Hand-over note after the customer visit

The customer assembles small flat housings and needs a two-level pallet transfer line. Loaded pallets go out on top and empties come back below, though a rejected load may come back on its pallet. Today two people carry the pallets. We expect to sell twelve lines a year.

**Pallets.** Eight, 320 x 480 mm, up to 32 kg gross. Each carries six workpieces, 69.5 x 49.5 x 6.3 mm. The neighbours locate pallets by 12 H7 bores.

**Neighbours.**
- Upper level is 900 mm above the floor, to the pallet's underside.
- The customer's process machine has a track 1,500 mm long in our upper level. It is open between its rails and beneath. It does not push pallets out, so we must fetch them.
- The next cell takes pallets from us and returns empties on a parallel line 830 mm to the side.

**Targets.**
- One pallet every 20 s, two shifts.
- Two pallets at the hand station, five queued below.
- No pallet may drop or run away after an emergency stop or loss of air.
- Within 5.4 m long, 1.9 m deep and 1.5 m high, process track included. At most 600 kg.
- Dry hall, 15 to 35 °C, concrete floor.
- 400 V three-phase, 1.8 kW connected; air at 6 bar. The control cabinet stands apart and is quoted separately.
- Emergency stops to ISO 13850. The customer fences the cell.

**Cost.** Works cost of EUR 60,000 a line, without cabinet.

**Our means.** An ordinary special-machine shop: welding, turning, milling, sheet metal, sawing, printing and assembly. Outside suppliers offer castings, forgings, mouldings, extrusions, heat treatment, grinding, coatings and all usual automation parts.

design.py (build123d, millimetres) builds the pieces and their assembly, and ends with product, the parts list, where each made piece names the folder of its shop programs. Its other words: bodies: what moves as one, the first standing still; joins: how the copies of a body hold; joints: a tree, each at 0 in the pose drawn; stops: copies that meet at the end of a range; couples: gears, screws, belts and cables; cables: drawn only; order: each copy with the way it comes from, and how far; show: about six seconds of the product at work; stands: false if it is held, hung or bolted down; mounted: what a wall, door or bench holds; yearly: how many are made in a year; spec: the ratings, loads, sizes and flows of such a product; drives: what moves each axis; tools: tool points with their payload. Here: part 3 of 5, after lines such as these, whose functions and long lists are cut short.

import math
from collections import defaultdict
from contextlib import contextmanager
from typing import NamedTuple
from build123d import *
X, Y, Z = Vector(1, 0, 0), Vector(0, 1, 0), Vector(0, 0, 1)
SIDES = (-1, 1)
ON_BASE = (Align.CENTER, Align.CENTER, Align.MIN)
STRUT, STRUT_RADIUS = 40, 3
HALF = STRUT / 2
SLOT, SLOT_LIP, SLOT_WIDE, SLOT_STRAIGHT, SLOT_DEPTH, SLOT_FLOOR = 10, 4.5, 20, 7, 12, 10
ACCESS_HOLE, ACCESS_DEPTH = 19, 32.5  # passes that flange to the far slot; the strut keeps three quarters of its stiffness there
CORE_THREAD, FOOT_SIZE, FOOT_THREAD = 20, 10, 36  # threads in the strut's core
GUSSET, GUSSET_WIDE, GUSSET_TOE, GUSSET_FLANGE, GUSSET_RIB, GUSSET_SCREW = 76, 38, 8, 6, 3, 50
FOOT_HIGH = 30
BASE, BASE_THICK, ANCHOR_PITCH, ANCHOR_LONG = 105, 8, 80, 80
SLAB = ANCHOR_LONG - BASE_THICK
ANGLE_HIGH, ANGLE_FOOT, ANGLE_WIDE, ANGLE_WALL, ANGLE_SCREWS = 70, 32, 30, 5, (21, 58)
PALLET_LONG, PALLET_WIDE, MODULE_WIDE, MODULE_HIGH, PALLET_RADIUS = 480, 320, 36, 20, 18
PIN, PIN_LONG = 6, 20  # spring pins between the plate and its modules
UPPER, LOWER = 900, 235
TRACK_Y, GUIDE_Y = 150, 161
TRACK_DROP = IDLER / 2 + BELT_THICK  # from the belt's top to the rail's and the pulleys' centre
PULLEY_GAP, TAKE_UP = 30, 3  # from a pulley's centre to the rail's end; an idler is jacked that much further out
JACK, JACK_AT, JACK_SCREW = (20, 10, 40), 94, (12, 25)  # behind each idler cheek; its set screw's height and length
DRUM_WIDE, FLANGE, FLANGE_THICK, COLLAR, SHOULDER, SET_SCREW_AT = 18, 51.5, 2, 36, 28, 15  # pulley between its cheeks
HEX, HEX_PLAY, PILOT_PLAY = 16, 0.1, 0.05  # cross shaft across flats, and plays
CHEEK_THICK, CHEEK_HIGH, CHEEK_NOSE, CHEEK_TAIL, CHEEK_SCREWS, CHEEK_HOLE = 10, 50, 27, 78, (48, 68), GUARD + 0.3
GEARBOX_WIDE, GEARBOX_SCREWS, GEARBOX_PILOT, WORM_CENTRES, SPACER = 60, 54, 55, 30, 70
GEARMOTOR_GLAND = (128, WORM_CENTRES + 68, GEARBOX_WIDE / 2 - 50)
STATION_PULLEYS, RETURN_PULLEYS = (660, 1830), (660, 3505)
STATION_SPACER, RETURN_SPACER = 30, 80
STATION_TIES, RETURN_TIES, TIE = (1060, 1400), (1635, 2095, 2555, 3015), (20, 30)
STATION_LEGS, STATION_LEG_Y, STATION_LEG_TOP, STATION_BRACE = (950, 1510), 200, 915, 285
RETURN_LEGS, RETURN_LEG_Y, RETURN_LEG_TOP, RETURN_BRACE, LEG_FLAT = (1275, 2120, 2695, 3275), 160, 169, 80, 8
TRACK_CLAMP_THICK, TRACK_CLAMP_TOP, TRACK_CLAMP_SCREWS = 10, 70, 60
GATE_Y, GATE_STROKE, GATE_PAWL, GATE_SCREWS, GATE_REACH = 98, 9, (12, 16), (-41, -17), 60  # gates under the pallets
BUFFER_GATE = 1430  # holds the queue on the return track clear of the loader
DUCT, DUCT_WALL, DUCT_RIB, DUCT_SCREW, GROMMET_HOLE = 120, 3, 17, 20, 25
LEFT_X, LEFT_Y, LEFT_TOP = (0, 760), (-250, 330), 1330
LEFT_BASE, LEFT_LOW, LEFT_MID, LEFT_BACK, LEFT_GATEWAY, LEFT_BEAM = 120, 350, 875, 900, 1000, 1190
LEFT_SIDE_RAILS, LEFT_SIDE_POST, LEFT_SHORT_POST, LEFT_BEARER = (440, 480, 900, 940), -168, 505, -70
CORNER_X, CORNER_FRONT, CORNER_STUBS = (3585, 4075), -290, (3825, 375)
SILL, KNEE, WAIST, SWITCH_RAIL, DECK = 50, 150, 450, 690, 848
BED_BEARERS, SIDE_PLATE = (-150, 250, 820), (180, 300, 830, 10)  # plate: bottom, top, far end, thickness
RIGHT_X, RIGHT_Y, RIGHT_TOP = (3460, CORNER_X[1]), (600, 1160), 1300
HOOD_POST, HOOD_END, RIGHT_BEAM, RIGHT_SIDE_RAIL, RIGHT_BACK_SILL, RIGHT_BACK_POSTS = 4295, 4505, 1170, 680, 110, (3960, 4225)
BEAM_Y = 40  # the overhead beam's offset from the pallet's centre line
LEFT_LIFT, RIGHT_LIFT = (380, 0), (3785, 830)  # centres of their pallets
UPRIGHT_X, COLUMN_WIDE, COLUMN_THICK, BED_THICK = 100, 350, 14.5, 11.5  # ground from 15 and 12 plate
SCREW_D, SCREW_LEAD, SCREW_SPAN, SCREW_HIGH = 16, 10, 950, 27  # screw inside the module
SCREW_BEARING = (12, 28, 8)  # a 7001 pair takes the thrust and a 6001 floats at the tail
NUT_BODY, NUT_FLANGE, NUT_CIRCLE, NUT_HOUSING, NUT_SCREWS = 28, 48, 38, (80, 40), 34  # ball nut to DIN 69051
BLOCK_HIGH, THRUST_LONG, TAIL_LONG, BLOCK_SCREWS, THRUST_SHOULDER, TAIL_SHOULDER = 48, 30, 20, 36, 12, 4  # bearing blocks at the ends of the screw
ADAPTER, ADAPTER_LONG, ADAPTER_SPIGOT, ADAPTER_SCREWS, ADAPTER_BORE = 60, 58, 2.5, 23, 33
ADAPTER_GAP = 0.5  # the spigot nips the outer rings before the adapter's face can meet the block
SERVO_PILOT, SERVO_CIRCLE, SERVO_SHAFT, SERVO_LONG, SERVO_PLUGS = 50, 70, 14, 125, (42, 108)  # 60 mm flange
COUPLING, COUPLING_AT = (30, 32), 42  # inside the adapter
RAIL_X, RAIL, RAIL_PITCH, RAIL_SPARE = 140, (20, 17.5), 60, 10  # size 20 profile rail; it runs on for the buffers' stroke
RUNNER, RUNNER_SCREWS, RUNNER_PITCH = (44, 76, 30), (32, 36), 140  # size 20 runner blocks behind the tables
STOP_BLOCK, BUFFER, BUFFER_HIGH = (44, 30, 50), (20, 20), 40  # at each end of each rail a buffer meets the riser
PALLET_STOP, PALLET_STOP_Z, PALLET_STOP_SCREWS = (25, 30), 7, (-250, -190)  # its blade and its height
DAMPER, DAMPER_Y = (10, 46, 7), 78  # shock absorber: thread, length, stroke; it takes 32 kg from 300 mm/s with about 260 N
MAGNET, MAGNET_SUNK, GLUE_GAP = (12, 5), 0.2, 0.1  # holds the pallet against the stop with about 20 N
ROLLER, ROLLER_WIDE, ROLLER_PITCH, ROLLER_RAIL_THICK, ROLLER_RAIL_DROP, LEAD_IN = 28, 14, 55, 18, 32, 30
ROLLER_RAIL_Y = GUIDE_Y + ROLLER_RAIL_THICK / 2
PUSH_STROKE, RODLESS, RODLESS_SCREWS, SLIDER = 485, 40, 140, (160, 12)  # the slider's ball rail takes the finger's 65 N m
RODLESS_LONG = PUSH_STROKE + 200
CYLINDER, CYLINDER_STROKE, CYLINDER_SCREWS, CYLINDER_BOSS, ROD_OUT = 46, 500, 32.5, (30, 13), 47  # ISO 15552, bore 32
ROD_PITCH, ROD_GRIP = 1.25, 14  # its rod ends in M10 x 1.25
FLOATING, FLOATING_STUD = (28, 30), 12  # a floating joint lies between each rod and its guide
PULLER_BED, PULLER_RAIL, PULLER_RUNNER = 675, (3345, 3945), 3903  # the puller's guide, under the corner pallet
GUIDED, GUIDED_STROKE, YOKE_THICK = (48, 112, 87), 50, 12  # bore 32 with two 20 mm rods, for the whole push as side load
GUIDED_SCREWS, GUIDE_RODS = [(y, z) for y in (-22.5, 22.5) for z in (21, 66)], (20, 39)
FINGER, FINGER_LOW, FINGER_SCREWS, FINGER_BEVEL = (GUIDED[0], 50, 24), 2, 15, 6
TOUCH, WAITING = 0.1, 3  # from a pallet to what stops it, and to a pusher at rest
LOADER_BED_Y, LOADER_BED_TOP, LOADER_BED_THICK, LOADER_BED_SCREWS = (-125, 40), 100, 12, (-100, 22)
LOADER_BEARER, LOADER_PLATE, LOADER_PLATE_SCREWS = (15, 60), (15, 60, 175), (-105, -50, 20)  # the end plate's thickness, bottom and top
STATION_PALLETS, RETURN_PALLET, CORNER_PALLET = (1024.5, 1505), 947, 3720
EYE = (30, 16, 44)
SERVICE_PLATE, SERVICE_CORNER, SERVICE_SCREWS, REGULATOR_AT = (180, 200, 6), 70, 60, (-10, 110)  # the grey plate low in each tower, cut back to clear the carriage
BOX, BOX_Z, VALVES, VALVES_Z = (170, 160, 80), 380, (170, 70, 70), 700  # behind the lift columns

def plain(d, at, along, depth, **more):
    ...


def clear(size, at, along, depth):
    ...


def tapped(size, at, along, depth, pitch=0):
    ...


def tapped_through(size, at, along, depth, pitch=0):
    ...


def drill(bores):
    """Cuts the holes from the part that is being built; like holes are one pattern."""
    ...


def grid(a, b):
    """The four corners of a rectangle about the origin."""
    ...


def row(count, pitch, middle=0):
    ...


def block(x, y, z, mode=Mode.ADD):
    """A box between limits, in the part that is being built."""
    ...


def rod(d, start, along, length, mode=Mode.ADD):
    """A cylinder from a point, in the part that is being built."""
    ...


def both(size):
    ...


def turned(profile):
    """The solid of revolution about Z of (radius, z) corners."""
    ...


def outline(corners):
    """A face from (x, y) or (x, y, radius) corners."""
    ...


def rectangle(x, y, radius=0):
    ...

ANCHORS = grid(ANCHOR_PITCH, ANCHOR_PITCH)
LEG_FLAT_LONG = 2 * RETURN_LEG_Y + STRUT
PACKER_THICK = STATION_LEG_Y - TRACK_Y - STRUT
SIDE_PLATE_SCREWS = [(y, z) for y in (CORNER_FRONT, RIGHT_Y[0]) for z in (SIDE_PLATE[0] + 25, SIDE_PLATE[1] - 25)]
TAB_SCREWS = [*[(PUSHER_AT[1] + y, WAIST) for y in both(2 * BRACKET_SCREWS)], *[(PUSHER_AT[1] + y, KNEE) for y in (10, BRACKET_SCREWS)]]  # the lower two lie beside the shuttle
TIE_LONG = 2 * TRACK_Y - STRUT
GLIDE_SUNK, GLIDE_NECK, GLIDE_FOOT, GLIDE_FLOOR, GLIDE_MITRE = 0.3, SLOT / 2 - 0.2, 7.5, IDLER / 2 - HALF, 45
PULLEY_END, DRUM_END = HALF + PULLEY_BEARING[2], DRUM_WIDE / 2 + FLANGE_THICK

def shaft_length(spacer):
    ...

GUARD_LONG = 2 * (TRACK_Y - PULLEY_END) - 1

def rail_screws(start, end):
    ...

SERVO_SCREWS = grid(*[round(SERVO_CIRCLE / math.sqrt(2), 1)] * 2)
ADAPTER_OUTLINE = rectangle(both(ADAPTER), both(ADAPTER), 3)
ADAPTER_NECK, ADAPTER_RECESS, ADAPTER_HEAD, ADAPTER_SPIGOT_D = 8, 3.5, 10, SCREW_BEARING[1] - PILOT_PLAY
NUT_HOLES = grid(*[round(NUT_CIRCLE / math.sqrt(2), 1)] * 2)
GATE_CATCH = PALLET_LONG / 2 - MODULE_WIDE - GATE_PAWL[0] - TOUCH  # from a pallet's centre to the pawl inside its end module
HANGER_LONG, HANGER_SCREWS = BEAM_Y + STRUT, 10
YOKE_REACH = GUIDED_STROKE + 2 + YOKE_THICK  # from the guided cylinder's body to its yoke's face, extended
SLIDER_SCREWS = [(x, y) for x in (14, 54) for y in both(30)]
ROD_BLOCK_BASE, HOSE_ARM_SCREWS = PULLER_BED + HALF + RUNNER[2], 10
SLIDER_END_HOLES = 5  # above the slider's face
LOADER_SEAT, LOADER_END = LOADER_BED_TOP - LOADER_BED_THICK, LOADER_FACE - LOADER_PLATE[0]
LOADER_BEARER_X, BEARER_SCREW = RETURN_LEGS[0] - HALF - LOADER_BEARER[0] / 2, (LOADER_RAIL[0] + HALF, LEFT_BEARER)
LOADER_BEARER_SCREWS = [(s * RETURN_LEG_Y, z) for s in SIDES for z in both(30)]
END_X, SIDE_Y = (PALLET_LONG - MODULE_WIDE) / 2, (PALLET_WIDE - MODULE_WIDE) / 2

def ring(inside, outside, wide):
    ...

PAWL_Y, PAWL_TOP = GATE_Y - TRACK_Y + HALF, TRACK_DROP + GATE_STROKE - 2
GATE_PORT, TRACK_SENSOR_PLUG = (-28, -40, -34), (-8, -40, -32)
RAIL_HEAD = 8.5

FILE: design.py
def make_guide_rail(start, end):
    side = [(RAIL[0] / 2, 0), (RAIL[0] / 2, 5), (RAIL[0] / 2 - 2.5, 7.5), (RAIL[0] / 2 - 2.5, 10), (RAIL[0] / 2, 12.5), (RAIL[0] / 2, RAIL[1])]
    with BuildPart() as piece:
        with BuildSketch(Plane.XZ.offset(-end)):
            Polygon(*side, *[(-x, z) for x, z in side[::-1]], align=None)
        extrude(amount=end - start)
        drill([plain(6, (0, y, RAIL[1]), -Z, RAIL[1], step=(9.5, RAIL_HEAD)) for y in rail_screws(start, end)])
    return piece.part


RUNNER_BORES = [tapped(5, (x, y, RUNNER[2]), -Z, 8) for x, y in grid(*RUNNER_SCREWS)]


def make_runner_block():
    play = 0.05
    side = [(RUNNER[0] / 2, RUNNER[2]), (RUNNER[0] / 2, 4.6), (RAIL[0] / 2 + play, 4.6), (RAIL[0] / 2 + play, 5.1), (RAIL[0] / 2 - 2.4, 7.55), (RAIL[0] / 2 - 2.4, 9.95), (RAIL[0] / 2 + play, 12.4), (RAIL[0] / 2 + play, RAIL[1] + play)]
    with BuildPart() as piece:
        with BuildSketch(Plane.XZ):
            Polygon(*side, *[(-x, z) for x, z in side[::-1]], align=None)
        extrude(amount=RUNNER[1] / 2, both=True)
        drill(RUNNER_BORES)
    return piece.part


BEARING_PAIR_END = THRUST_SHOULDER + 2 * SCREW_BEARING[2]
TAIL_BEARING_AT, SCREW_END, SCREW_TIP = -SCREW_SPAN - 6, COUPLING_AT + 13, 10


def make_ball_screw():
    r, journal, tail = SCREW_D / 2, SCREW_BEARING[0] / 2, TAIL_BEARING_AT - SCREW_BEARING[2] - 1
    with BuildPart() as piece:
        add(turned([(0, tail), (journal - 0.5, tail), (journal, tail + 0.5), (journal, TAIL_BEARING_AT), (r, TAIL_BEARING_AT), (r, THRUST_SHOULDER), (journal, THRUST_SHOULDER), (journal, COUPLING_AT - 2), (SCREW_TIP / 2, COUPLING_AT - 2), (SCREW_TIP / 2, SCREW_END), (0, SCREW_END)]))
        with BuildSketch(Plane.XY.offset(tail)):  # a 6 mm key holds it while the lock nut is tightened
            RegularPolygon(3, 6, major_radius=False)
        extrude(amount=8, mode=Mode.SUBTRACT)
    return piece.part


NUT_FLANGE_THICK = 10


def make_ball_nut():
    """Its flange stands on z = 0 and its body hangs below."""
    with BuildPart() as piece:
        with BuildSketch():
            Circle(NUT_FLANGE / 2)
            Rectangle(NUT_FLANGE, 40, mode=Mode.INTERSECT)
        extrude(amount=NUT_FLANGE_THICK)
        rod(NUT_BODY, (0, 0, 0), -Z, 35)
        Hole(SCREW_D / 2 + 0.05)
        drill([clear(5, (x, y, NUT_FLANGE_THICK), -Z, NUT_FLANGE_THICK) for x, y in NUT_HOLES])
    return piece.part


LOCK_NUT_LONG = 10


def make_lock_nut():
    with BuildPart() as piece:
        add(turned([(6, 0), (8.25, 0), (8.25, 2), (10.5, 2), (10.5, LOCK_NUT_LONG), (6, LOCK_NUT_LONG)]))
        with Locations((0, 0, LOCK_NUT_LONG)), PolarLocations(10.5, 4):
            Box(3, 3, 12, mode=Mode.SUBTRACT)
    return piece.part


def make_coupling():
    r, long = COUPLING[0] / 2, COUPLING[1]
    return turned([(SCREW_TIP / 2, 0), (r, 0), (r, 11), (r - 2, 11), (r - 2, long - 11), (r, long - 11), (r, long), (SERVO_SHAFT / 2, long), (SERVO_SHAFT / 2, 15), (SCREW_TIP / 2, 15)])


SERVO_FLANGE, PLUG_REACH = 7, 75


def make_servo_motor():
    """Its flange stands on z = 0; the power and encoder plugs point to -X."""
    with BuildPart() as piece:
        extrude(outline(ADAPTER_OUTLINE), SERVO_FLANGE, dir=Z)
        with BuildSketch():
            body = Rectangle(ADAPTER - 2, ADAPTER - 2)
            chamfer(body.vertices(), 15.5)
        extrude(amount=SERVO_LONG - 25)
        with BuildSketch(Plane.XY.offset(SERVO_LONG - 25)):  # brake and encoder cover
            cover = Rectangle(ADAPTER - 4, ADAPTER - 4)
            chamfer(cover.vertices(), 15)
        extrude(amount=22)
        rod(44, (0, 0, SERVO_LONG - 3), Z, 3)
        rod(SERVO_PILOT, (0, 0, 0), -Z, 3)
        for z in SERVO_PLUGS:
            block((-44, -20), both(22), (z - 11, z + 11))
            rod(17, (-44, 0, z), -X, PLUG_REACH - 44)
        rod(SERVO_SHAFT + 0.2, (0, 0, -3), Z, 23, Mode.SUBTRACT)
        drill([clear(5, (x, y, SERVO_FLANGE), -Z, SERVO_FLANGE) for x, y in SERVO_SCREWS])
    return piece.part


def make_servo_shaft():
    return turned([(0, -30), (SERVO_SHAFT / 2 - 0.5, -30), (SERVO_SHAFT / 2, -29.5), (SERVO_SHAFT / 2, 19.9), (0, 19.9)])


def make_buffer():
    return turned([(0, -12), (3, -12), (3, 0), (BUFFER[0] / 2, 0), (BUFFER[0] / 2, BUFFER[1] - 2), (BUFFER[0] / 2 - 2, BUFFER[1]), (0, BUFFER[1])])


def make_shock_absorber():
    """Its nose is z = 0, and its lock nut lies behind the stop. Its plunger is drawn pressed in, as a pallet holds it."""
    size, length, _ = DAMPER
    with BuildPart() as piece:
        rod(size, (0, 0, 0), -Z, length)
        with BuildSketch(Plane.XY.offset(-PALLET_STOP[0])):
            RegularPolygon(7, 6, major_radius=False)
        extrude(amount=-3)
    return piece.part


def make_roller():
    """Its stud points to -Z from the collar at z = 0."""
    with BuildPart() as piece:
        add(turned([(0, -12), (3, -12), (3, 0), (5, 0), (5, 2), (ROLLER / 2, 2), (ROLLER / 2, 2 + ROLLER_WIDE), (0, 2 + ROLLER_WIDE)]))
        with BuildSketch(Plane.XY.offset(2 + ROLLER_WIDE)):
            RegularPolygon(2, 6, major_radius=False)
        extrude(amount=-4, mode=Mode.SUBTRACT)
    return piece.part


RODLESS_BORES = [tapped(6, (s * RODLESS_SCREWS + k * HANGER_SCREWS, 0, RODLESS), -Z, 8) for s in SIDES for k in SIDES]
PISTON_LONG, RODLESS_PORTS = RODLESS_LONG - PUSH_STROKE - 80, [(RODLESS_LONG / 2 + 12, 0, z) for z in (12, 28)]
RODLESS_PLUG, RODLESS_RAIL = (RODLESS_LONG / 2 + 12, 14, 20), ((-RODLESS / 2 - 10, -RODLESS / 2), (6, 18))


def make_rodless_cylinder():
    """Along X, with its slot down at z = 0 and its ball rail on one side."""
    with BuildPart() as piece:
        with BuildSketch(Plane.YZ):
            with Locations((0, RODLESS / 2)):
                RectangleRounded(RODLESS, RODLESS, 2)
            with Locations(*[(s * RODLESS / 2, 28) for s in SIDES]):  # sensor grooves
                Rectangle(5, 4, mode=Mode.SUBTRACT)
        extrude(amount=RODLESS_LONG / 2, both=True)
        block(both(RODLESS_LONG), *RODLESS_RAIL)
        travel = PUSH_STROKE + PISTON_LONG
        rod(25, (-travel / 2, 0, 16), X, travel, Mode.SUBTRACT)
        block(both(travel), both(8.2), (0, 16), Mode.SUBTRACT)
        for tip in RODLESS_PORTS:  # both lie at the far end
            rod(10, tip, -X, 12)
        rod(8, RODLESS_PLUG, -X, 12)  # M8 plug of its two end switches
        drill(RODLESS_BORES)
    return piece.part


SLIDER_BORES = [
    *[tapped(6, (x, y, -SLIDER[1]), Z, 11)._replace(depth=11, through=True) for x, y in SLIDER_SCREWS],
    *[tapped(4, (SLIDER[0] / 2, s * HOSE_ARM_SCREWS, SLIDER_END_HOLES - SLIDER[1]), -X, 8) for s in SIDES],
]


def make_rodless_slider():
    (outer, inner), (low, high) = RODLESS_RAIL
    with BuildPart() as piece:
        block(both(SLIDER[0]), (outer - 8, RODLESS / 2 + 5), (-SLIDER[1], -0.2))
        block(both(SLIDER[0]), (outer - 8, inner - 2), (-0.2, high + 6))  # the ball carriage
        block(both(SLIDER[0]), (outer - 0.05, inner), (low - 0.05, high + 0.05), Mode.SUBTRACT)
        block(both(60), both(8), (-0.2, 16))
        rod(24.9, (-PISTON_LONG / 2, 0, 16), X, PISTON_LONG)
        drill(SLIDER_BORES)
    return piece.part


CYLINDER_BORES = [tapped(6, (u, v, 0), Z, 16) for u, v in grid(CYLINDER_SCREWS, CYLINDER_SCREWS)]
CYLINDER_COVER, PISTON_THICK, CYLINDER_PLUG = 30, 24, (CYLINDER / 2 + 10, 0, 45)


def cylinder_length(stroke):
    return stroke + 2 * CYLINDER_COVER + PISTON_THICK


def cylinder_ports(stroke):
    return [(CYLINDER / 2 + 16, 0, z) for z in (CYLINDER_COVER / 2, cylinder_length(stroke) - CYLINDER_COVER / 2)]


def make_air_cylinder(stroke):
    """Along Z from its front face; the rod leaves towards -Z."""
    with BuildPart() as piece:
        with BuildSketch():
            RectangleRounded(CYLINDER, CYLINDER, 4)
        extrude(amount=cylinder_length(stroke))
        with BuildSketch(Plane.XY.offset(CYLINDER_COVER)):  # sensor grooves
            with PolarLocations(CYLINDER / 2, 4), GridLocations(1, 16, 1, 2):
                Rectangle(4, 4)
        extrude(amount=stroke + PISTON_THICK, mode=Mode.SUBTRACT)
        rod(CYLINDER_BOSS[0], (0, 0, 0), -Z, CYLINDER_BOSS[1])
        rod(32, (0, 0, CYLINDER_COVER), Z, stroke + PISTON_THICK, Mode.SUBTRACT)
        rod(12.1, (0, 0, -CYLINDER_BOSS[1]), Z, CYLINDER_COVER + CYLINDER_BOSS[1], Mode.SUBTRACT)
        for tip in cylinder_ports(stroke):  # throttle fittings
            rod(11, tip, -X, 16)
        rod(8, CYLINDER_PLUG, -X, 10)  # M8 plug of its two end switches
        drill(CYLINDER_BORES)
    return piece.part


def make_piston_rod(stroke):
    shoulder, piston = 22 - ROD_OUT, CYLINDER_COVER + stroke
    with BuildPart() as piece:
        rod(12, (0, 0, shoulder), Z, piston - shoulder)
        rod(10, (0, 0, -ROD_OUT), Z, 22)
        with BuildSketch(Plane.XY.offset(ROD_GRIP - ROD_OUT)):  # the lock nut that comes with it
            RegularPolygon(8, 6, major_radius=False)
        extrude(amount=5)
        rod(31.9, (0, 0, piston), Z, PISTON_THICK)
    return piece.part


FLOATING_BORES = [tapped(10, (0, 0, 0), -Z, ROD_GRIP + 2, ROD_PITCH)]


def make_floating_joint():
    """The rod screws into it at z = 0. Its stud floats 1 mm and 5 degrees on a ball, which is not drawn."""
    with BuildPart() as piece:
        rod(FLOATING[0], (0, 0, 0), -Z, FLOATING[1] - 6)
        with BuildSketch(Plane.XY.offset(-FLOATING[1])):  # the stud's spanner flats
            RegularPolygon(8.5, 6, major_radius=False)
        extrude(amount=6)
        rod(10, (0, 0, -FLOATING[1]), -Z, FLOATING_STUD)
        drill(FLOATING_BORES)
    return piece.part


GUIDED_PORTS, GUIDED_PLUG = [(0, GUIDED[1] / 2 + 8, z) for z in (-36, -54)], (0, GUIDED[1] / 2 + 8, -72)


def make_guided_cylinder():
    """Its body hangs below z = 0; the yoke leaves towards +Z."""
    with BuildPart() as piece:
        extrude(outline(rectangle(both(GUIDED[0]), both(GUIDED[1]), 3)), GUIDED[2], dir=-Z)
        rod(32, (0, 0, -12), -Z, GUIDED_STROKE + 12, Mode.SUBTRACT)
        rod(16.1, (0, 0, 0), -Z, 12, Mode.SUBTRACT)
        for s in SIDES:
            rod(GUIDE_RODS[0] + 0.1, (0, s * GUIDE_RODS[1], 0), -Z, GUIDED[2] - 1, Mode.SUBTRACT)
        for tip in (*GUIDED_PORTS, GUIDED_PLUG):  # two fittings, and the plug of its two end switches
            rod(8, tip, -Y, 8)
        drill([clear(6, (GUIDED[0] / 2, y, -z), -X, GUIDED[0]) for y, z in GUIDED_SCREWS])
    return piece.part


YOKE_BORES = [tapped_through(6, (0, s * FINGER_SCREWS, YOKE_REACH), -Z, YOKE_THICK) for s in SIDES]


def make_guided_yoke():
    under, inside = YOKE_REACH - YOKE_THICK, GUIDED[2] - GUIDED_STROKE - 2
    with BuildPart() as piece:
        block(both(GUIDED[0] - 4), both(GUIDED[1] - 2), (under, YOKE_REACH))
        rod(16, (0, 0, -12), Z, under + 12)
        rod(31.9, (0, 0, -12), -Z, 12)
        for s in SIDES:
            rod(GUIDE_RODS[0], (0, s * GUIDE_RODS[1], -inside), Z, under + inside)
        drill(YOKE_BORES)
    return piece.part


EYE_BORES = [tapped(5, (0, 0, 0), Y, 9)]
EYE_PLUG = (-EYE[0] / 2 - 12, EYE[1] / 2, 0)


def make_light_sensor():
    """Its mounting face is y = 0; the lens looks along +X."""
    with BuildPart() as piece:
        block(both(EYE[0]), (0, EYE[1]), both(EYE[2]))
        fillet(piece.edges().filter_by(Axis.Y), 3)
        rod(12, (EYE[0] / 2, EYE[1] / 2, 0), X, 5)
        rod(9, EYE_PLUG, X, 12)  # M8 plug
        drill(EYE_BORES)
    return piece.part

STOP_BOX, STOP_BOX_SCREWS, STOP_BOX_DROP = (65, 90, 50), 20, 75
STOP_GLAND = (0, -STOP_BOX_DROP - STOP_BOX[1] / 2 - 12, 25)


def make_emergency_stop():
    """Its mounting flange lies on z = 0, along X; the case hangs below."""
    with BuildPart() as piece:
        extrude(outline(rectangle(both(STOP_BOX[0]), (-STOP_BOX_DROP, HALF - 5), 4)), 6, dir=Z)
        extrude(outline(rectangle(both(STOP_BOX[0]), [y - STOP_BOX_DROP for y in both(STOP_BOX[1])], 8)), STOP_BOX[2], dir=Z)
        rod(22.2, (0, -STOP_BOX_DROP, STOP_BOX[2]), -Z, 10, Mode.SUBTRACT)
        rod(14, STOP_GLAND, Y, 12)
        drill([clear(8, (s * STOP_BOX_SCREWS, 0, 6), -Z, 6) for s in SIDES])
    return piece.part


def make_stop_button():
    return turned([(0, -10), (11, -10), (11, 12), (20, 14), (20, 20), (14, 24), (0, 25)])


GLANDS, GLAND_LONG = [(x, z) for x in row(5, 30) for z in (25, 50)], 10
BOX_GLANDS = [*GLANDS, *[(x, 70) for x in row(5, 30)]]


def flanged_box(sizes, gland, places):
    """A case on z = 0 with a flange that reaches both uprights of a lift, and glands or fittings above and below."""
    extrude(outline(rectangle(both(2 * UPRIGHT_X + 30), both(STRUT), 4)), 6, dir=Z)
    extrude(outline(rectangle(both(sizes[0]), both(sizes[1]), 5)), sizes[2], dir=Z)
    drill([clear(8, (s * UPRIGHT_X, 0, 6), -Z, 6) for s in SIDES])
    with Locations(*[Plane((x, s * sizes[1] / 2, z), z_dir=s * Y).location for s in SIDES for x, z in places]):
        Cylinder(gland / 2, GLAND_LONG, align=ON_BASE)


def make_connector_box():
    with BuildPart() as piece:
        flanged_box(BOX, 16, BOX_GLANDS)
        for s in SIDES:
            block((s * 40 - 22, s * 40 + 22), both(110), (BOX[2], BOX[2] + 28))  # heavy-duty sockets for the cabinet's cables
            block((s * 40 - 17, s * 40 + 17), both(84), (BOX[2] + 12, BOX[2] + 28), Mode.SUBTRACT)
    return piece.part


def make_valve_terminal():
    with BuildPart() as piece:
        flanged_box(VALVES, 12, GLANDS)
        with Locations(*[(x, 0, VALVES[2]) for x in row(8, 20)]):  # the valves' coils
            Box(16, VALVES[1] - 10, 12, align=ON_BASE)
    return piece.part


REGULATOR_BORES = [tapped(6, (0, s * 25, 0), Z, 10) for s in SIDES]
REGULATOR_PORT, DUMP_PLUG = (47, 0, 28), (-27, 45, 28)


def make_filter_regulator():
    """With its dump valve; the mounting face is z = 0 and the bowl hangs towards -Y."""
    with BuildPart() as piece:
        block(both(70), both(66), (0, 50))
        rod(34, (0, 33, 28), Y, 30)
        rod(36, (0, -33, 28), -Y, 48)
        rod(40, (0, 0, 50), Z, 14)
        for s in SIDES:
            rod(14, (s * REGULATOR_PORT[0], *REGULATOR_PORT[1:]), -s * X, 12)
        rod(10, DUMP_PLUG, -Y, 12)
        drill(REGULATOR_BORES)
    return piece.part


def make_grommet():
    """For a duct's wall, which lies on z = 0."""
    hole, lip = GROMMET_HOLE / 2, GROMMET_HOLE / 2 + 1
    return turned([(hole - 3, -1.5), (lip, -1.5), (lip, 0), (hole, 0), (hole, DUCT_WALL), (lip + 2, DUCT_WALL), (lip + 2, DUCT_WALL + 2), (hole - 3, DUCT_WALL + 2)])


def make_edge_guard():
    """It clips on to the end of a duct's wall, which lies on x = 0 below z = 0; its jaws are drawn 0.2 into the wall."""
    with BuildPart() as piece:
        block((-2, DUCT_WALL + 2), both(DUCT - 2 * DUCT_SCREW - STRUT), (-10, 3))
        fillet(piece.edges().filter_by(Axis.Y).group_by(Axis.Z)[-1], 3)
        block((0.2, DUCT_WALL - 0.2), both(DUCT), (-10, 0), Mode.SUBTRACT)
    return piece.part


def make_magnet():
    return turned([(0, 0), (MAGNET[0] / 2, 0), (MAGNET[0] / 2, MAGNET[1]), (0, MAGNET[1])])


LUG_THICK, LUG_END, LUG_WASHER = 1.5, (0, -28, 3.5), (8.4, 15, 0.8)


def make_toothed_washer():
    """Its teeth cut the anodising; they are left off."""
    return ring(*LUG_WASHER)


def make_earth_lug():
    with BuildPart() as piece:
        rod(16, (0, 0, 0), Z, LUG_THICK)
        block(both(6), (-18, 0), (0, LUG_THICK))
        rod(6.5, LUG_END, Y, 14)
        Hole(4.2)
    return piece.part


def make_spring_pin():
    return ring(PIN - 2.4, PIN, PIN_LONG)


# ---------------------------------------------------------------- layout: each copy's place, body and step of assembly

PLACES, BODIES, JOINS, GROUPS = defaultdict(list), defaultdict(list), [], []
STEPS, FRAMES, MOVING = [[]], [Pos(0, 0, SLAB)], ["frame"]


def placed(point, up=Z, along=None):
    """A piece's origin at the point, its Z up and its X along."""
    return Plane(point, x_dir=along, z_dir=up).location


def world(point):
    return [round(v, 3) + 0 for v in (FRAMES[-1] * Pos(point)).position]


def heading(direction):
    return [round(a - b, 3) + 0 for a, b in zip(world(direction), world((0, 0, 0)))]


@contextmanager
def within(stack, item):
    stack.append(item)
    yield
    stack.pop()


def on(place):
    return within(FRAMES, FRAMES[-1] * place)


def moving(body):
    return within(MOVING, body)


class Port(NamedTuple):
    """Where a cable or hose ends, over the slab, and the way out of it."""

    body: str
    at: Vector
    out: Vector


PORTS = defaultdict(list)


def ports(name, tips, out):
    PORTS[name] += [Port(MOVING[-1], Vector(world(tip)) - Z * SLAB, Vector(heading(out))) for tip in tips]


def put(copies, come, travel, then=(), **more):
    """A step of assembly. Its way is told from the place outward: that far along come, then further moves."""
    way = {"path": [heading(move) for move in (come * travel, *then)]} if then else {"from": heading(come), "travel": travel}
    STEPS[-1].append({"put": copies, **way, **more})


@contextmanager
def group(name, come, travel, then=()):
    """What is built on the bench and goes in as one."""
    GROUPS.append(name)
    label, steps = f"{name} {GROUPS.count(name)}", []
    with within(STEPS, steps):
        yield
    STEPS[-1].append({"group": label, "steps": steps})
    put([f"@{label}"], come, travel, then)


def copy_of(piece, place, body=None):
    PLACES[piece].append(FRAMES[-1] * place)
    name = f"{piece}-{len(PLACES[piece])}"
    BODIES[body or MOVING[-1]].append(name)
    return name


def fit(piece, place, come, travel=60, body=None):
    name = copy_of(piece, place, body)
    put([name], come, travel)
    return name


def fit_unit(fixed, moves, place, body, come, travel=60):
    """A bought unit: its fixed and its moving part."""
    names = [copy_of(fixed, place), copy_of(moves, place, body)]
    put(names, come, travel)
    return names


def screws(kind, size, length, points, up, singly=False):
    names = [copy_of(f"{kind} screw M{size}x{length:g}", placed(point, up)) for point in points]
    for step in [[name] for name in names] if singly else [names]:
        put(step, up, length + 45)


def hammer_nuts(points, up, along, size=8, slid=0, then=()):
    """Each drops into the slot, is slid along it that far, and is turned to lock."""
    for point in points:
        way = (along, slid, [up * 15]) if slid else (up, 15, then)
        put([copy_of(f"Hammer nut M{size}", placed(point, up, along))], *way, turn={"at": world(point), "axis": heading(up), "angle": 90})


@contextmanager
def bolted(points, up, along, thick, kind="Cap", size=8, then=()):
    """Hammer nuts go into the slot, after those further moves; then the piece, then its screws."""
    hammer_nuts(points, up, along, size, then=then)
    yield
    length = max(n for n in (12, 16, 20, 25, 30, 35, 40, 45, 50, 60, 70) if n <= thick + SLOT_DEPTH - 0.5)
    screws(kind, size, length, [Vector(point) + up * thick for point in points], up, True)


# ---- struts and their joints


class Member(NamedTuple):
    name: str
    copy: str
    start: Vector
    along: Vector
    length: float
    bores: list

    def ends(self):
        return (self.start, -self.along), (self.start + self.along * self.length, self.along)

    def holds(self, point):
        offset = point - self.start
        return offset.cross(self.along).length < 0.01 and 0 < offset.dot(self.along) < self.length


MEMBERS = []


def screw_through(point, toward, length=20):
    """A flanged screw passes the strut whose axis holds the point, and bears on the lips of its far slot."""
    next(m for m in MEMBERS if m.holds(point)).bores.append(plain(ACCESS_HOLE, point - toward * HALF, toward, ACCESS_DEPTH, through=False))
    screws("Flanged", 8, length, [point + toward * (HALF - SLOT_LIP)], -toward)


def tap_end(strut, point, outward, size=8):
    strut.bores.append(tapped(size, point, -outward, CORE_THREAD if size == 8 else FOOT_THREAD))


def stood(name, start, end, come, travel=60):
    start, end = Vector(start), Vector(end)
    along = (end - start).normalized()
    return Member(name, fit(name, placed(start, along, Y if along.X else X), come, travel), start, along, (end - start).length, [])


def joined(new):
    """Screws each butt joint that a strut makes; where a strut opposite bars the screw, gussets hold it."""
    for butting, crossing in [pair for old in MEMBERS for pair in ((new, old), (old, new))]:
        for point, outward in butting.ends():
            centre = point + outward * HALF
            if crossing.holds(centre):
                tap_end(butting, point, outward)
                if not any((tip - centre - outward * HALF).length < 0.01 for m in MEMBERS for tip, _ in m.ends()):
                    with within(MEMBERS, new):
                        screw_through(centre, -outward)
    MEMBERS.append(new)
    return new


def member(name, start, end, come, travel=60):
    return joined(stood(name, start, end, come, travel))


def post(name, x, y, low, high, come=Z, travel=60):
    return member(name, (x, y, low), (x, y, high), come, travel)


def rail_x(name, ends, y, z, come=Z, travel=60):
    """Between the centres of the struts that it meets."""
    return member(name, (ends[0] + HALF, y, z), (ends[1] - HALF, y, z), come, travel)


def rail_y(name, x, ends, z, come=Z, travel=60):
    return member(name, (x, ends[0] + HALF, z), (x, ends[1] - HALF, z), come, travel)


ON_FEET, UNANCHORED = [], []


def footed_post(name, x, y, high, come=Z):
    ON_FEET.append(post(name, x, y, FOOT_HIGH, high, come))


def anchored_post(name, x, y, high, side, angles=1):
    """On a base plate, with a foot angle on that side; a second stands a quarter turn on."""
    with group("anchored post", side, 120):
        leg = stood(name, (x, y, BASE_THICK), (x, y, high), Z)
        tap_end(leg, leg.start, -Z)
        UNANCHORED.append((placed((x, y, 0), Z, side), angles))
        fit("Base plate", UNANCHORED[-1][0], -Z)
        screws("Countersunk", 8, 25, [(x, y, 0)], -Z)
    joined(leg)


def level():
    """The frames are screwed together on trestles. Here they get their feet, and are set down and levelled; no anchor is in yet."""
    for leg in ON_FEET:
        tap_end(leg, leg.start, -Z, FOOT_SIZE)
    put([copy_of("Levelling foot", Pos(leg.start - Z * FOOT_HIGH)) for leg in ON_FEET], -Z, 50)


def anchor(travel):
    """Gives the posts that stand so far their foot angles and floor anchors."""
    while UNANCHORED:
        place, angles = UNANCHORED.pop(0)
        for k in range(angles):
            with on(place * Rot(0, 0, 90 * k)):
                with bolted([(HALF, 0, BASE_THICK + ANGLE_SCREWS[1])], X, Z, ANGLE_WALL):
                    fit("Foot angle", placed((HALF, ANGLE_WIDE / 2, BASE_THICK), -Y, X), X)
                screws("Cap", 8, 12, [(HALF + ANGLE_SCREWS[0], 0, BASE_THICK + ANGLE_WALL)], Z)
        with on(place):
            for u, v in ANCHORS:
                fit("Floor anchor", Pos(u, v, BASE_THICK), Z, travel)


def gussets(node, *pairs):
    for a, b in pairs:
        with on(placed(Vector(node) + (a + b) * HALF, a.cross(b), a)):
            with bolted([(GUSSET_SCREW, 0, 0)], Y, X, GUSSET_FLANGE), bolted([(0, GUSSET_SCREW, 0)], X, Y, GUSSET_FLANGE):
                bracket = fit("Gusset", Location(), (X + Y).normalized(), 20)
            JOINS.append([fit("Gusset cap", Location(), (X + Y).normalized(), 15), bracket, "press"])


def left_tower():
    (x0, x1), (front, back), top = LEFT_X, LEFT_Y, LEFT_TOP + HALF
    uprights = [LEFT_LIFT[0] + s * UPRIGHT_X for s in SIDES]
    anchored_post("Left tower back post", x0, back, top, X)
    rail_x("Left tower back rail", LEFT_X, back, LEFT_BASE, X)
    footed_post("Left tower inner post", x1, back, top, X)
    for x, ends in zip(uprights, ((x0, uprights[0]), (uprights[1], x1))):
        post("Left tower upright", x, back, LEFT_BASE + HALF, LEFT_TOP - HALF)
        rail_x("Left tower stay", ends, back, LEFT_BACK, Y)
    rail_x("Left tower back rail", LEFT_X, back, LEFT_TOP)
    service_plate((x0 + HALF + 2 + SERVICE_PLATE[0] / 2, back - HALF, LEFT_BASE), -Y, X)
    footed_post("Left tower front post", x0, front, top)
    rail_y("Left tower propped rail", x0, LEFT_Y, LEFT_SIDE_RAILS[1], -X)
    post("Left tower side post", x0, LEFT_SIDE_POST, LEFT_SIDE_RAILS[1] + HALF, LEFT_SIDE_RAILS[2] - HALF)
    rail_y("Left tower propped rail", x0, LEFT_Y, LEFT_SIDE_RAILS[2], -X)
    rail_y("Left tower outer sill", x0, LEFT_Y, LEFT_BASE, -X)
    for z in (LEFT_LOW, LEFT_SIDE_RAILS[0], LEFT_SIDE_RAILS[3], LEFT_TOP):
        rail_y("Left tower side rail", x0, LEFT_Y, z, -X)
    rail_x("Left tower base rail", LEFT_X, front, LEFT_BASE, X)
    footed_post("Left tower stub", x1, front, LEFT_BASE + HALF, X)
    rail_x("Left tower bearer", LEFT_X, LEFT_BEARER, LEFT_BASE, X)
    rail_y("Left tower inner sill", x1, LEFT_Y, LOADER_SEAT - HALF, X)
    post("Left tower short post", LEFT_SHORT_POST, front, LEFT_BASE + HALF, LEFT_LOW - HALF)
    rail_x("Left tower low rail", LEFT_X, front, LEFT_LOW, -Y)
    post("Left tower hanging post", x1, front, LEFT_LOW - HALF, top, X)
    for z in (LEFT_MID, LEFT_TOP):
        rail_x("Left tower front rail", LEFT_X, front, z, -Y)
    for z in (LEFT_GATEWAY, LEFT_TOP):
        rail_y("Left tower side rail", x1, LEFT_Y, z, X)
    gussets((x0, front, LEFT_TOP), (X, Y), (X, -Z))
    gussets((x0, back, LEFT_TOP), (X, -Y), (X, -Z), (-Y, -Z))
    gussets((x1, back, LEFT_TOP), (-X, -Y), (-Y, -Z))
    gussets((x1, front, LEFT_TOP), (-X, Y), (-X, -Z), (Y, -Z))
    gussets((x0, front, LEFT_BASE), (X, Z))
    gussets((LEFT_SHORT_POST, front, LEFT_BASE), (-X, Z))
    gussets((x0, front, LEFT_LOW), (Y, -Z))
    gussets((x0, back, LEFT_LOW), (-Y, -Z))
    rail_y("Left tower beam rail", x0, LEFT_Y, LEFT_BEAM, -X)
    rail_x("Left tower front rail", LEFT_X, LEFT_LIFT[1] + BEAM_Y, LEFT_BEAM, Z, 200)
    rail_y("Left tower beam rail", x1, LEFT_Y, LEFT_BEAM, X)


def right_frame():
    (x0, x1), (front, back), under = RIGHT_X, RIGHT_Y, RIGHT_TOP - HALF
    uprights = [RIGHT_LIFT[0] + s * UPRIGHT_X for s in SIDES]
    corner, deck = CORNER_X[0], DECK + HALF
    # the back wall
    anchored_post("Right tower anchored upright", uprights[1], back, under, Y)
    rail_x("Right tower back sill", (x0, uprights[1]), back, RIGHT_BACK_SILL, -X)
    rail_x("Hood sill", (uprights[1], HOOD_POST), back, SILL, X)
    rail_x("Hood knee rail", (uprights[1], HOOD_POST), back, KNEE, X)
    anchored_post("Hood back post", HOOD_POST, back, DECK - HALF, X)
    footed_post("Right tower back post", x0, back, under, -X)
    for x in RIGHT_BACK_POSTS:
        post("Hood prop", x, back, KNEE + HALF, DECK - HALF)
    rail_x("Hood back rail", (uprights[1], HOOD_END), back, DECK)
    post("Right tower upright", uprights[0], back, RIGHT_BACK_SILL + HALF, under)
    rail_x("Right tower stay", (x0, uprights[0]), back, DECK, Y)
    post("Hood back hanger", HOOD_END, back, DECK - HALF, under, X)
    member("Hood back top rail", (x0 - HALF, back, RIGHT_TOP), (HOOD_END + HALF, back, RIGHT_TOP), Z)
    # the sills and the shuttle
    rail_y("Right tower side sill", x0, RIGHT_Y, SILL, -Y)
    footed_post("Right tower front post", x0, front, under, -Y)
    service_plate((x0 + HALF, back - HALF - STRUT - SERVICE_PLATE[0] / 2, SILL), X, Y)
    rail_x("Right tower front sill", RIGHT_X, front, SILL, X)
    anchored_post("Right tower main post", x1, front, under, X)
    rail_x("Hood brace", (x1, HOOD_POST), front, KNEE, X)
    rail_y("Corner knee rail", x1, (CORNER_FRONT, front), KNEE, X)
    rail_y("Corner right sill", x1, (CORNER_FRONT, front), SILL, X)
    rail_y("Corner left sill", corner, (CORNER_FRONT, front), SILL, -Y)
    post("Corner stub", x1, CORNER_STUBS[1], SILL + HALF, KNEE - HALF, X)
    for y in BED_BEARERS[:2]:
        rail_x("Corner rail", CORNER_X, y, SILL)
    rail_x("Right tower rail", RIGHT_X, BED_BEARERS[2], SILL, X)
    footed_post("Bearer stub", x1, BED_BEARERS[2], KNEE - HALF, X)
    rail_y("Right tower knee rail", x1, RIGHT_Y, KNEE, X)
    shuttle()
    # the corner frame
    footed_post("Corner right post", x1, CORNER_FRONT, deck, -Y)
    rail_y("Corner right waist rail", x1, (CORNER_FRONT, front), WAIST, X)
    with bolted([(x1 - HALF, y, z) for y, z in SIDE_PLATE_SCREWS], -X, Z, SIDE_PLATE[3]), bolted([(x1 - HALF, y, z) for y, z in TAB_SCREWS], -X, Y, SIDE_PLATE[3]):
        put([copy_of("Side plate", placed((x1 - HALF - SIDE_PLATE[3], 0, 0), X, Y))], -X, 10, [Z * DECK])
    footed_post("Corner left post", corner, CORNER_FRONT, deck, -Y)
    rail_x("Corner front rail", CORNER_X, CORNER_FRONT, SILL, -Y)
    rail_x("Corner front rail", CORNER_X, CORNER_FRONT, KNEE, -Y)
    post("Corner stub", CORNER_STUBS[0], CORNER_FRONT, SILL + HALF, KNEE - HALF, -Y)
    rail_x("Right tower waist rail", RIGHT_X, front, WAIST)
    rail_y("Corner left waist rail", corner, (CORNER_FRONT, front), WAIST)
    rail_x("Corner rail", CORNER_X, CORNER_FRONT, WAIST, -Y)
    rail_x("Corner rail", CORNER_X, 0, WAIST)  # carries the lower pusher's guide
    post("Corner left upright", corner, -ROLLER_RAIL_Y, WAIST + HALF, deck)
    post("Corner near upright", x1, -ROLLER_RAIL_Y, WAIST + HALF, deck)
    post("Corner far upright", x1, ROLLER_RAIL_Y, WAIST + HALF, deck)
    for z in (SWITCH_RAIL, DECK):
        rail_x("Corner rail", CORNER_X, -ROLLER_RAIL_Y, z, Y)
    rail_y("Puller bearer", x1, (-ROLLER_RAIL_Y, ROLLER_RAIL_Y), PULLER_BED, X)
    rail_y("Puller stay", corner, (-ROLLER_RAIL_Y, 0), PULLER_BED, Y)
    rail_x("Puller beam", (PULLER_RAIL[0] - STRUT, x1), 0, PULLER_BED)
    for x, come in zip(CORNER_X, (-X, X)):
        rail_y("Corner link", x, (CORNER_FRONT, -ROLLER_RAIL_Y), DECK, come)
    rail_x("Corner rail", CORNER_X, CORNER_FRONT, DECK)
    rail_y("Corner deck rail", x1, (ROLLER_RAIL_Y, front), DECK)
    rail_x("Right tower rail", RIGHT_X, ROLLER_RAIL_Y, DECK)
    rail_y("Corner outrigger", x0, (ROLLER_RAIL_Y - STRUT, front), DECK, -X)
    # the tower's front and the hood
    rail_x("Right tower rail", RIGHT_X, front, DECK)
    anchored_post("Hood front post", HOOD_POST, front, DECK - HALF, -Y, 2)
    rail_x("Hood front rail", (x1, HOOD_END), front, DECK)
    post("Hood front hanger", HOOD_END, front, DECK - HALF, under, X)
    for x in (x1, HOOD_POST):
        rail_y("Right tower side rail", x, RIGHT_Y, DECK)
    rail_y("Right tower side rail", x0, RIGHT_Y, RIGHT_SIDE_RAIL, -X)
    member("Hood front top rail", (x0 - HALF, front, RIGHT_TOP), (HOOD_END + HALF, front, RIGHT_TOP), Z)
    for x in (x0, x1, HOOD_END):
        rail_y("Right tower side rail", x, RIGHT_Y, RIGHT_TOP)
    gussets((corner, CORNER_FRONT, WAIST), (X, -Z))
    gussets((x1, CORNER_FRONT, WAIST), (-X, -Z), (Y, -Z))
    gussets((x1, front, WAIST), (-Y, -Z))
    gussets((corner, front, WAIST), (X, -Y))
    gussets((x0, front, RIGHT_TOP), (X, Y), (X, -Z))
    gussets((x0, back, RIGHT_TOP), (X, -Y), (X, -Z))
    gussets((x1, front, RIGHT_TOP), (-X, Y), (X, Y), (-X, -Z), (X, -Z))
    gussets((x1, back, RIGHT_TOP), (-X, -Y), (X, -Y))
    gussets((HOOD_END, back, RIGHT_TOP), (-X, -Y), (-Y, -Z))
    gussets((HOOD_END, front, RIGHT_TOP), (-X, Y), (-X, -Z), (Y, -Z))
    gussets((uprights[1], back, RIGHT_TOP), (-X, -Z))
    gussets((x0, front, DECK), (X, -Z))
    gussets((x1, front, DECK), (X, Z), (-X, Z), (Y, -Z))
    gussets((HOOD_END, front, DECK), (-X, Z))
    gussets((HOOD_END, back, DECK), (-X, Z))
    gussets((HOOD_POST, front, DECK), (-X, -Z))
    gussets((x1, front, KNEE), (X, Z), (Y, -Z))
    gussets((HOOD_POST, front, KNEE), (-X, Z))
    rail_y("Right tower beam rail", x0, RIGHT_Y, RIGHT_BEAM, -X)
    rail_x("Hood beam", (x0, HOOD_END), RIGHT_LIFT[1] + BEAM_Y, RIGHT_BEAM, X)
    rail_y("Right tower beam rail", HOOD_END, RIGHT_Y, RIGHT_BEAM, X)


# ---- conveyors

JOINTS, DRIVES, COUPLES, STOPS = [], [], [], []


def joint(name, kind, parent, point, axis, **more):
    JOINTS.append({"name": name, "type": kind, "on": parent, "moves": name, "at": world(point), "axis": heading(axis), **more})


def drive(name, by, rated, peak, speed, brake=False):
    DRIVES.append({"joint": name, "by": by, "rated": rated, "peak": peak, "speed": speed, "brake": brake})


def bearing(name, place, body, come, travel=30):
    """Gives its outer and its inner ring."""
    return fit_unit(f"Outer ring {name}", f"Inner ring {name}", place, body, come, travel)


def head(body, point, inward, side, driven):
    """A pulley on two bearings between two cheeks, at a rail's end."""
    out = side * Y
    slots = lambda face: [point + face * HALF + inward * x for x in CHEEK_SCREWS]
    with bolted(slots(-out), -out, X, CHEEK_THICK, size=6):
        fit("Cheek", placed(point - out * (HALF + CHEEK_THICK), out, inward), -out)
    if driven and side > 0:
        fit("Shaft guard", placed((point.X, -GUARD_LONG / 2, point.Z), Y), out, GUARD_LONG + 60)
    with group("pulley", out, 90):
        pulley = fit("Drive pulley" if driven else "Idler pulley", placed(point, -Y, X), Z, body=body)
        rings = [bearing("6805", placed(point + face * HALF, face), body, face) for face in (-out, out)]
    with bolted(slots(out), out, X, CHEEK_THICK, size=6):
        fit("Motor cheek" if driven and side < 0 else "Cheek", placed(point + out * (HALF + CHEEK_THICK), -out, inward), out)
    JOINS.extend([inner, pulley, "press"] for _, inner in rings)
    return pulley


def jacks(point, inward):
    """Their set screws push an idler's cheeks out along the slots, to 200 N a strand; then the cheeks' screws are tightened."""
    for face in (-Y, Y):
        seat, middle = point + face * HALF + inward * JACK_AT, point + face * (HALF + JACK[1] / 2)
        with bolted([seat], face, X, JACK[1]):
            fit("Jack block", placed(middle + inward * JACK_AT - Z * JACK[2] / 2, Z, inward), face)
        screws("Set", 5, JACK_SCREW[1], [middle + inward * (CHEEK_TAIL + JACK_SCREW[1]) + Z * JACK_SCREW[0]], inward)


def conveyor(name, pulleys, level, ties, driven_end, spacer):
    """Two belts on one cross shaft; the gearmotor hangs on the near side."""
    z, title, shaft = level - TRACK_DROP, name.capitalize(), f"{name} belts"
    start, end = pulleys[0] + PULLEY_GAP + TAKE_UP * driven_end, pulleys[1] - PULLEY_GAP - TAKE_UP * (1 - driven_end)
    middle, core, inward = sum(pulleys) / 2, HALF - SLOT_DEPTH, X if driven_end == 0 else -X
    drive_x, idler_x = pulleys[driven_end], pulleys[1 - driven_end]
    for side in SIDES:
        rail = member(f"{title} rail", (start, side * TRACK_Y, z), (end, side * TRACK_Y, z), side * Y)
        rail.bores.append(tapped_through(5, (middle, side * TRACK_Y, z + side * core), -side * Z, 2 * core))
        for x in ties:
            if side < 0:
                fit("Cross tie", placed((x, TIE_LONG / 2, z), -Y, X), Y)
            screw_through(Vector(x, side * TRACK_Y, z), -side * Y)
    joint(shaft, "hinge", "frame", (drive_x, 0, z), Y)
    for side in SIDES:
        y, idler = side * TRACK_Y, f"{name} {'near' if side < 0 else 'far'} idler"
        fit(f"{title} glide strip", placed((middle, y, z + HALF), side * X, side * Y), X, end - start + 20)
        screws("Countersunk", 5, 35, [(middle, y, z + HALF + GLIDE_FLOOR - GLIDE_SUNK)], Z)
        wheels = [head(idler, Vector(idler_x, y, z), -inward, side, False), head(shaft, Vector(drive_x, y, z), inward, side, True)]
        belt = copy_of(f"{title} belt", placed((middle, y, z), Y, X))
        STEPS[-1].append({"put": [belt], "in_place": "threaded"})  # and spliced there
        jacks(Vector(idler_x, y, z), -inward)
        joint(idler, "hinge", "frame", (idler_x, y, z), Y)
        COUPLES.append({"follows": idler, "drive": shaft, "between": wheels, "belt": belt})
    with moving(shaft):
        fit(f"{title} shaft", placed((drive_x, TRACK_Y + PULLEY_END, z), -Y, X), -Y, shaft_length(spacer) + 20)
        screws("Set", 5, 8, [(drive_x, side * TRACK_Y - SET_SCREW_AT, z + HEX / 2 + 8) for side in SIDES], Z)
    with on(placed((drive_x, -TRACK_Y - HALF - CHEEK_THICK, z), -Y, inward)):
        fit(f"{title} motor spacer", Location(), Z, spacer + 90)
        motor = fit_unit("Gearmotor", "Gearmotor sleeve", Pos(0, 0, spacer), shaft, Z, 90)
        screws("Cap", 6, spacer + GEARBOX_WIDE + CHEEK_THICK, [(x, y, spacer + GEARBOX_WIDE) for x, y in grid(GEARBOX_SCREWS, GEARBOX_SCREWS)], Z)
        ports(shaft, [Z * spacer + GEARMOTOR_GLAND], -Z)
    # 180 W, 1,400 rpm, 20:1: 700 N on the belts. Five held pallets of 32 kg drag 630 N, at 0.2 on each of the faced sides.
    drive(shaft, motor, 18, 36, 420)


def gate(name):
    unit = fit_unit("Stop gate", "Gate pawl", Location(), name, -Y, 30)
    joint(name, "slide", "frame", (0, PAWL_Y, 0), Z, range=[-GATE_STROKE, 0])
    ports(name, [GATE_PORT], -Z)
    drive(name, unit, 280, 280, 60)  # 6 bar on its piston, less the spring


def stop_gate(name, x, side, level):
    """The pawl reaches from x towards +X on the far rail, and towards -X on the near rail."""
    with on(placed((x, side * (TRACK_Y - HALF), level - TRACK_DROP), Z, side * X)), bolted([(u, 0, 0) for u in GATE_SCREWS], -Y, X, GATE_REACH):
        gate(name)


def track_sensor(name, target, side, level):
    with on(placed((target - side * TRACK_SENSOR_PLUG[0], side * (TRACK_Y - HALF), level - TRACK_DROP), Z, side * X)):
        with bolted([(-GATE_SCREWS[1], 0, 0)], -Y, X, GATE_REACH):
            fit("Track sensor", Location(), -Y, 30)
        ports(name, [TRACK_SENSOR_PLUG], -Z)


def packed(x, z):
    """Screws a track's rails to a pair of the station's legs."""
    for side in SIDES:
        face = Vector(x, side * (TRACK_Y + HALF), z)
        hammer_nuts([face], side * Y, X, slid=STRUT)
        fit("Track packer", placed(face + side * Y * PACKER_THICK / 2 - Z * HALF, Z, X), X)
        screw_through(Vector(x, side * STATION_LEG_Y, z), -side * Y, 25)


def return_legs():
    first, middle = RETURN_LEGS[0], LOADER_SEAT - LOADER_BEARER[1] / 2
    for side in SIDES:
        footed_post("First return leg", first, side * RETURN_LEG_Y, RETURN_LEG_TOP, side * Y)
    with bolted([(first - HALF, y, middle + z) for y, z in LOADER_BEARER_SCREWS], -X, Z, LOADER_BEARER[0]):
        fit("Loader bearer", placed((LOADER_BEARER_X, LEG_FLAT_LONG / 2, middle), -Y, X), -X)
    with bolted([(LEFT_X[1], y, LOADER_SEAT) for y in LOADER_BED_SCREWS], Z, Y, LOADER_BED_THICK, then=[X * 120]), bolted([(*BEARER_SCREW, LOADER_BED_TOP)], -Z, X, LOADER_BED_THICK):
        put([copy_of("Loader bed", Pos(0, 0, LOADER_SEAT))], X, 120, [Z * 150])
    screws("Cap", 8, 25, [(LOADER_BEARER_X, y, LOADER_BED_TOP) for y in LOADER_BED_SCREWS], Z)
    loader_slide()
    for x in RETURN_LEGS[1:]:
        rail_y("Leg brace", x, (-RETURN_LEG_Y, RETURN_LEG_Y), RETURN_BRACE, X)
        for side in SIDES:
            footed_post("Tied return leg" if side > 0 and x == RETURN_LEGS[-1] else "Return leg", x, side * RETURN_LEG_Y, RETURN_LEG_TOP, side * Y)
            tap_end(MEMBERS[-1], Vector(x, side * RETURN_LEG_Y, RETURN_LEG_TOP), Z)
        fit("Leg flat", placed((x, LEG_FLAT_LONG / 2, RETURN_LEG_TOP + LEG_FLAT / 2), -Y, X), Z)
        screws("Countersunk", 8, 25, [(x, side * RETURN_LEG_Y, RETURN_LEG_TOP + LEG_FLAT) for side in SIDES], Z)
    rail_x("Corner tie", (RETURN_LEGS[-1], CORNER_X[0]), RETURN_LEG_Y, SILL)


BUFFERED_PALLET = BUFFER_GATE + PALLET_LONG / 2


def return_track():
    low = LOWER - TRACK_DROP
    with group("return conveyor", Z, 3, [-Y * 700]):
        conveyor("return", RETURN_PULLEYS, LOWER, RETURN_TIES, 0, RETURN_SPACER)
        stop_gate("return gate", RETURN_PALLET + GATE_CATCH, 1, LOWER)
        stop_gate("buffer gate", BUFFER_GATE - TOUCH, -1, LOWER)
        for centre in (RETURN_PALLET, BUFFERED_PALLET):
            track_sensor("return sensors", centre + END_X, 1, LOWER)
    for x in RETURN_LEGS:
        for side in SIDES:
            out, face = side * Y, Vector(x, side * (TRACK_Y + HALF), low)
            with bolted([face], out, X, TRACK_CLAMP_THICK + PACKER_THICK), bolted([face + out * PACKER_THICK - Z * TRACK_CLAMP_SCREWS], out, Z, TRACK_CLAMP_THICK):
                fit("Track packer", placed(face + out * PACKER_THICK / 2 - Z * HALF, Z, X), out)
                fit("Track clamp", placed(face + out * (PACKER_THICK + TRACK_CLAMP_THICK), -out, side * X), out)


def station():
    for side in SIDES:
        for x, name in zip(STATION_LEGS, ("left", "right")):
            anchored_post(f"Station {'near' if side < 0 else 'far'} {name} leg", x, side * STATION_LEG_Y, STATION_LEG_TOP, -Y if side < 0 else X)
        rail_x("Station brace", STATION_LEGS, side * STATION_LEG_Y, STATION_BRACE, side * Y)
        gussets((STATION_LEGS[0], side * STATION_LEG_Y, STATION_BRACE), (X, Z))
        gussets((STATION_LEGS[1], side * STATION_LEG_Y, STATION_BRACE), (-X, Z))
    packed(STATION_LEGS[0], LOWER - TRACK_DROP)
    with group("station conveyor", X, 160, [Z * 200]):
        conveyor("station", STATION_PULLEYS, UPPER, STATION_TIES, 1, STATION_SPACER)
        stop_gate("queue gate", STATION_PALLETS[0] - GATE_CATCH, -1, UPPER)
        stop_gate("station gate", STATION_PALLETS[1] + PALLET_LONG / 2 + TOUCH, 1, UPPER)
        for target, side in ((STATION_PALLETS[0] + END_X, 1), (STATION_PALLETS[1] - END_X, -1), (STATION_PULLEYS[1] - CHEEK_TAIL, -1)):
            track_sensor("station sensors", target, side, UPPER)
    for x in STATION_LEGS:
        packed(x, UPPER - TRACK_DROP)


# ---- lifts and shuttle


def spindle(name, nut):
    """Ball screw, bearings, coupling and servo; Z is the screw's axis and Y is up from the plate."""
    screw_body = f"{name} screw"
    with group("thrust block", Z, 10):
        fit("Thrust block", Location(), Z)
        for k in (0, 1):
            bearing("7001", Pos(0, 0, THRUST_SHOULDER + k * SCREW_BEARING[2]), screw_body, Z)
    flange = nut - NUT_HOUSING[1] / 2
    with group("ball screw", -Z, 80):
        unit = [copy_of("Ball screw", Location(), screw_body), copy_of("Ball nut", placed((0, 0, flange), -Z, X), name)]
        put(unit, Z, 60)
        _, inner = bearing("6001", placed((0, 0, TAIL_BEARING_AT), -Z), screw_body, -Z)  # pressed on while the screw's other end stands on the anvil
        with moving(name):
            fit("Nut housing", placed((0, 0, flange + NUT_HOUSING[1]), -Z, -X), Z, 100 - nut)
            screws("Cap", 5, 20, [(x, y, flange - NUT_FLANGE_THICK) for x, y in NUT_HOLES], -Z)
    fit("Lock nut", Pos(0, 0, BEARING_PAIR_END), Z, 80, screw_body)  # tightened and locked while it stands free of the block
    face = THRUST_LONG + ADAPTER_GAP + ADAPTER_LONG
    fit("Motor adapter", Pos(0, 0, face - ADAPTER_LONG), Z)
    screws("Cap", 5, 60, [(s * ADAPTER_SCREWS, 0, face - ADAPTER_HEAD) for s in SIDES], Z)
    coupling = fit("Coupling", Pos(0, 0, COUPLING_AT), Z, 60, screw_body)
    servo = fit_unit("Servo motor", "Servo shaft", placed((0, 0, face), Z, -X), screw_body, Z)
    screws("Cap", 5, 16, [(x, y, face + SERVO_FLANGE) for x, y in SERVO_SCREWS], Z)
    ports(name, [(PLUG_REACH, 0, face + z) for z in SERVO_PLUGS], X)
    fit("Tail block", Pos(0, 0, -SCREW_SPAN - TAIL_LONG), -Z)
    JOINS.extend([[coupling, unit[0], "clamp"], [coupling, servo[1], "clamp"], [inner, unit[0], "press"]])
    joint(screw_body, "hinge", "frame", (0, 0, 0), Z)
    COUPLES.append({"follows": screw_body, "drive": name, "ratio": -360 / SCREW_LEAD * (1 if "lift" in name else -1), "between": unit, "unit": True})
    drive(name, servo, 700, 2100, 400, brake=True)  # 1.27 N m rated, 3.8 peak, on a 10 mm lead
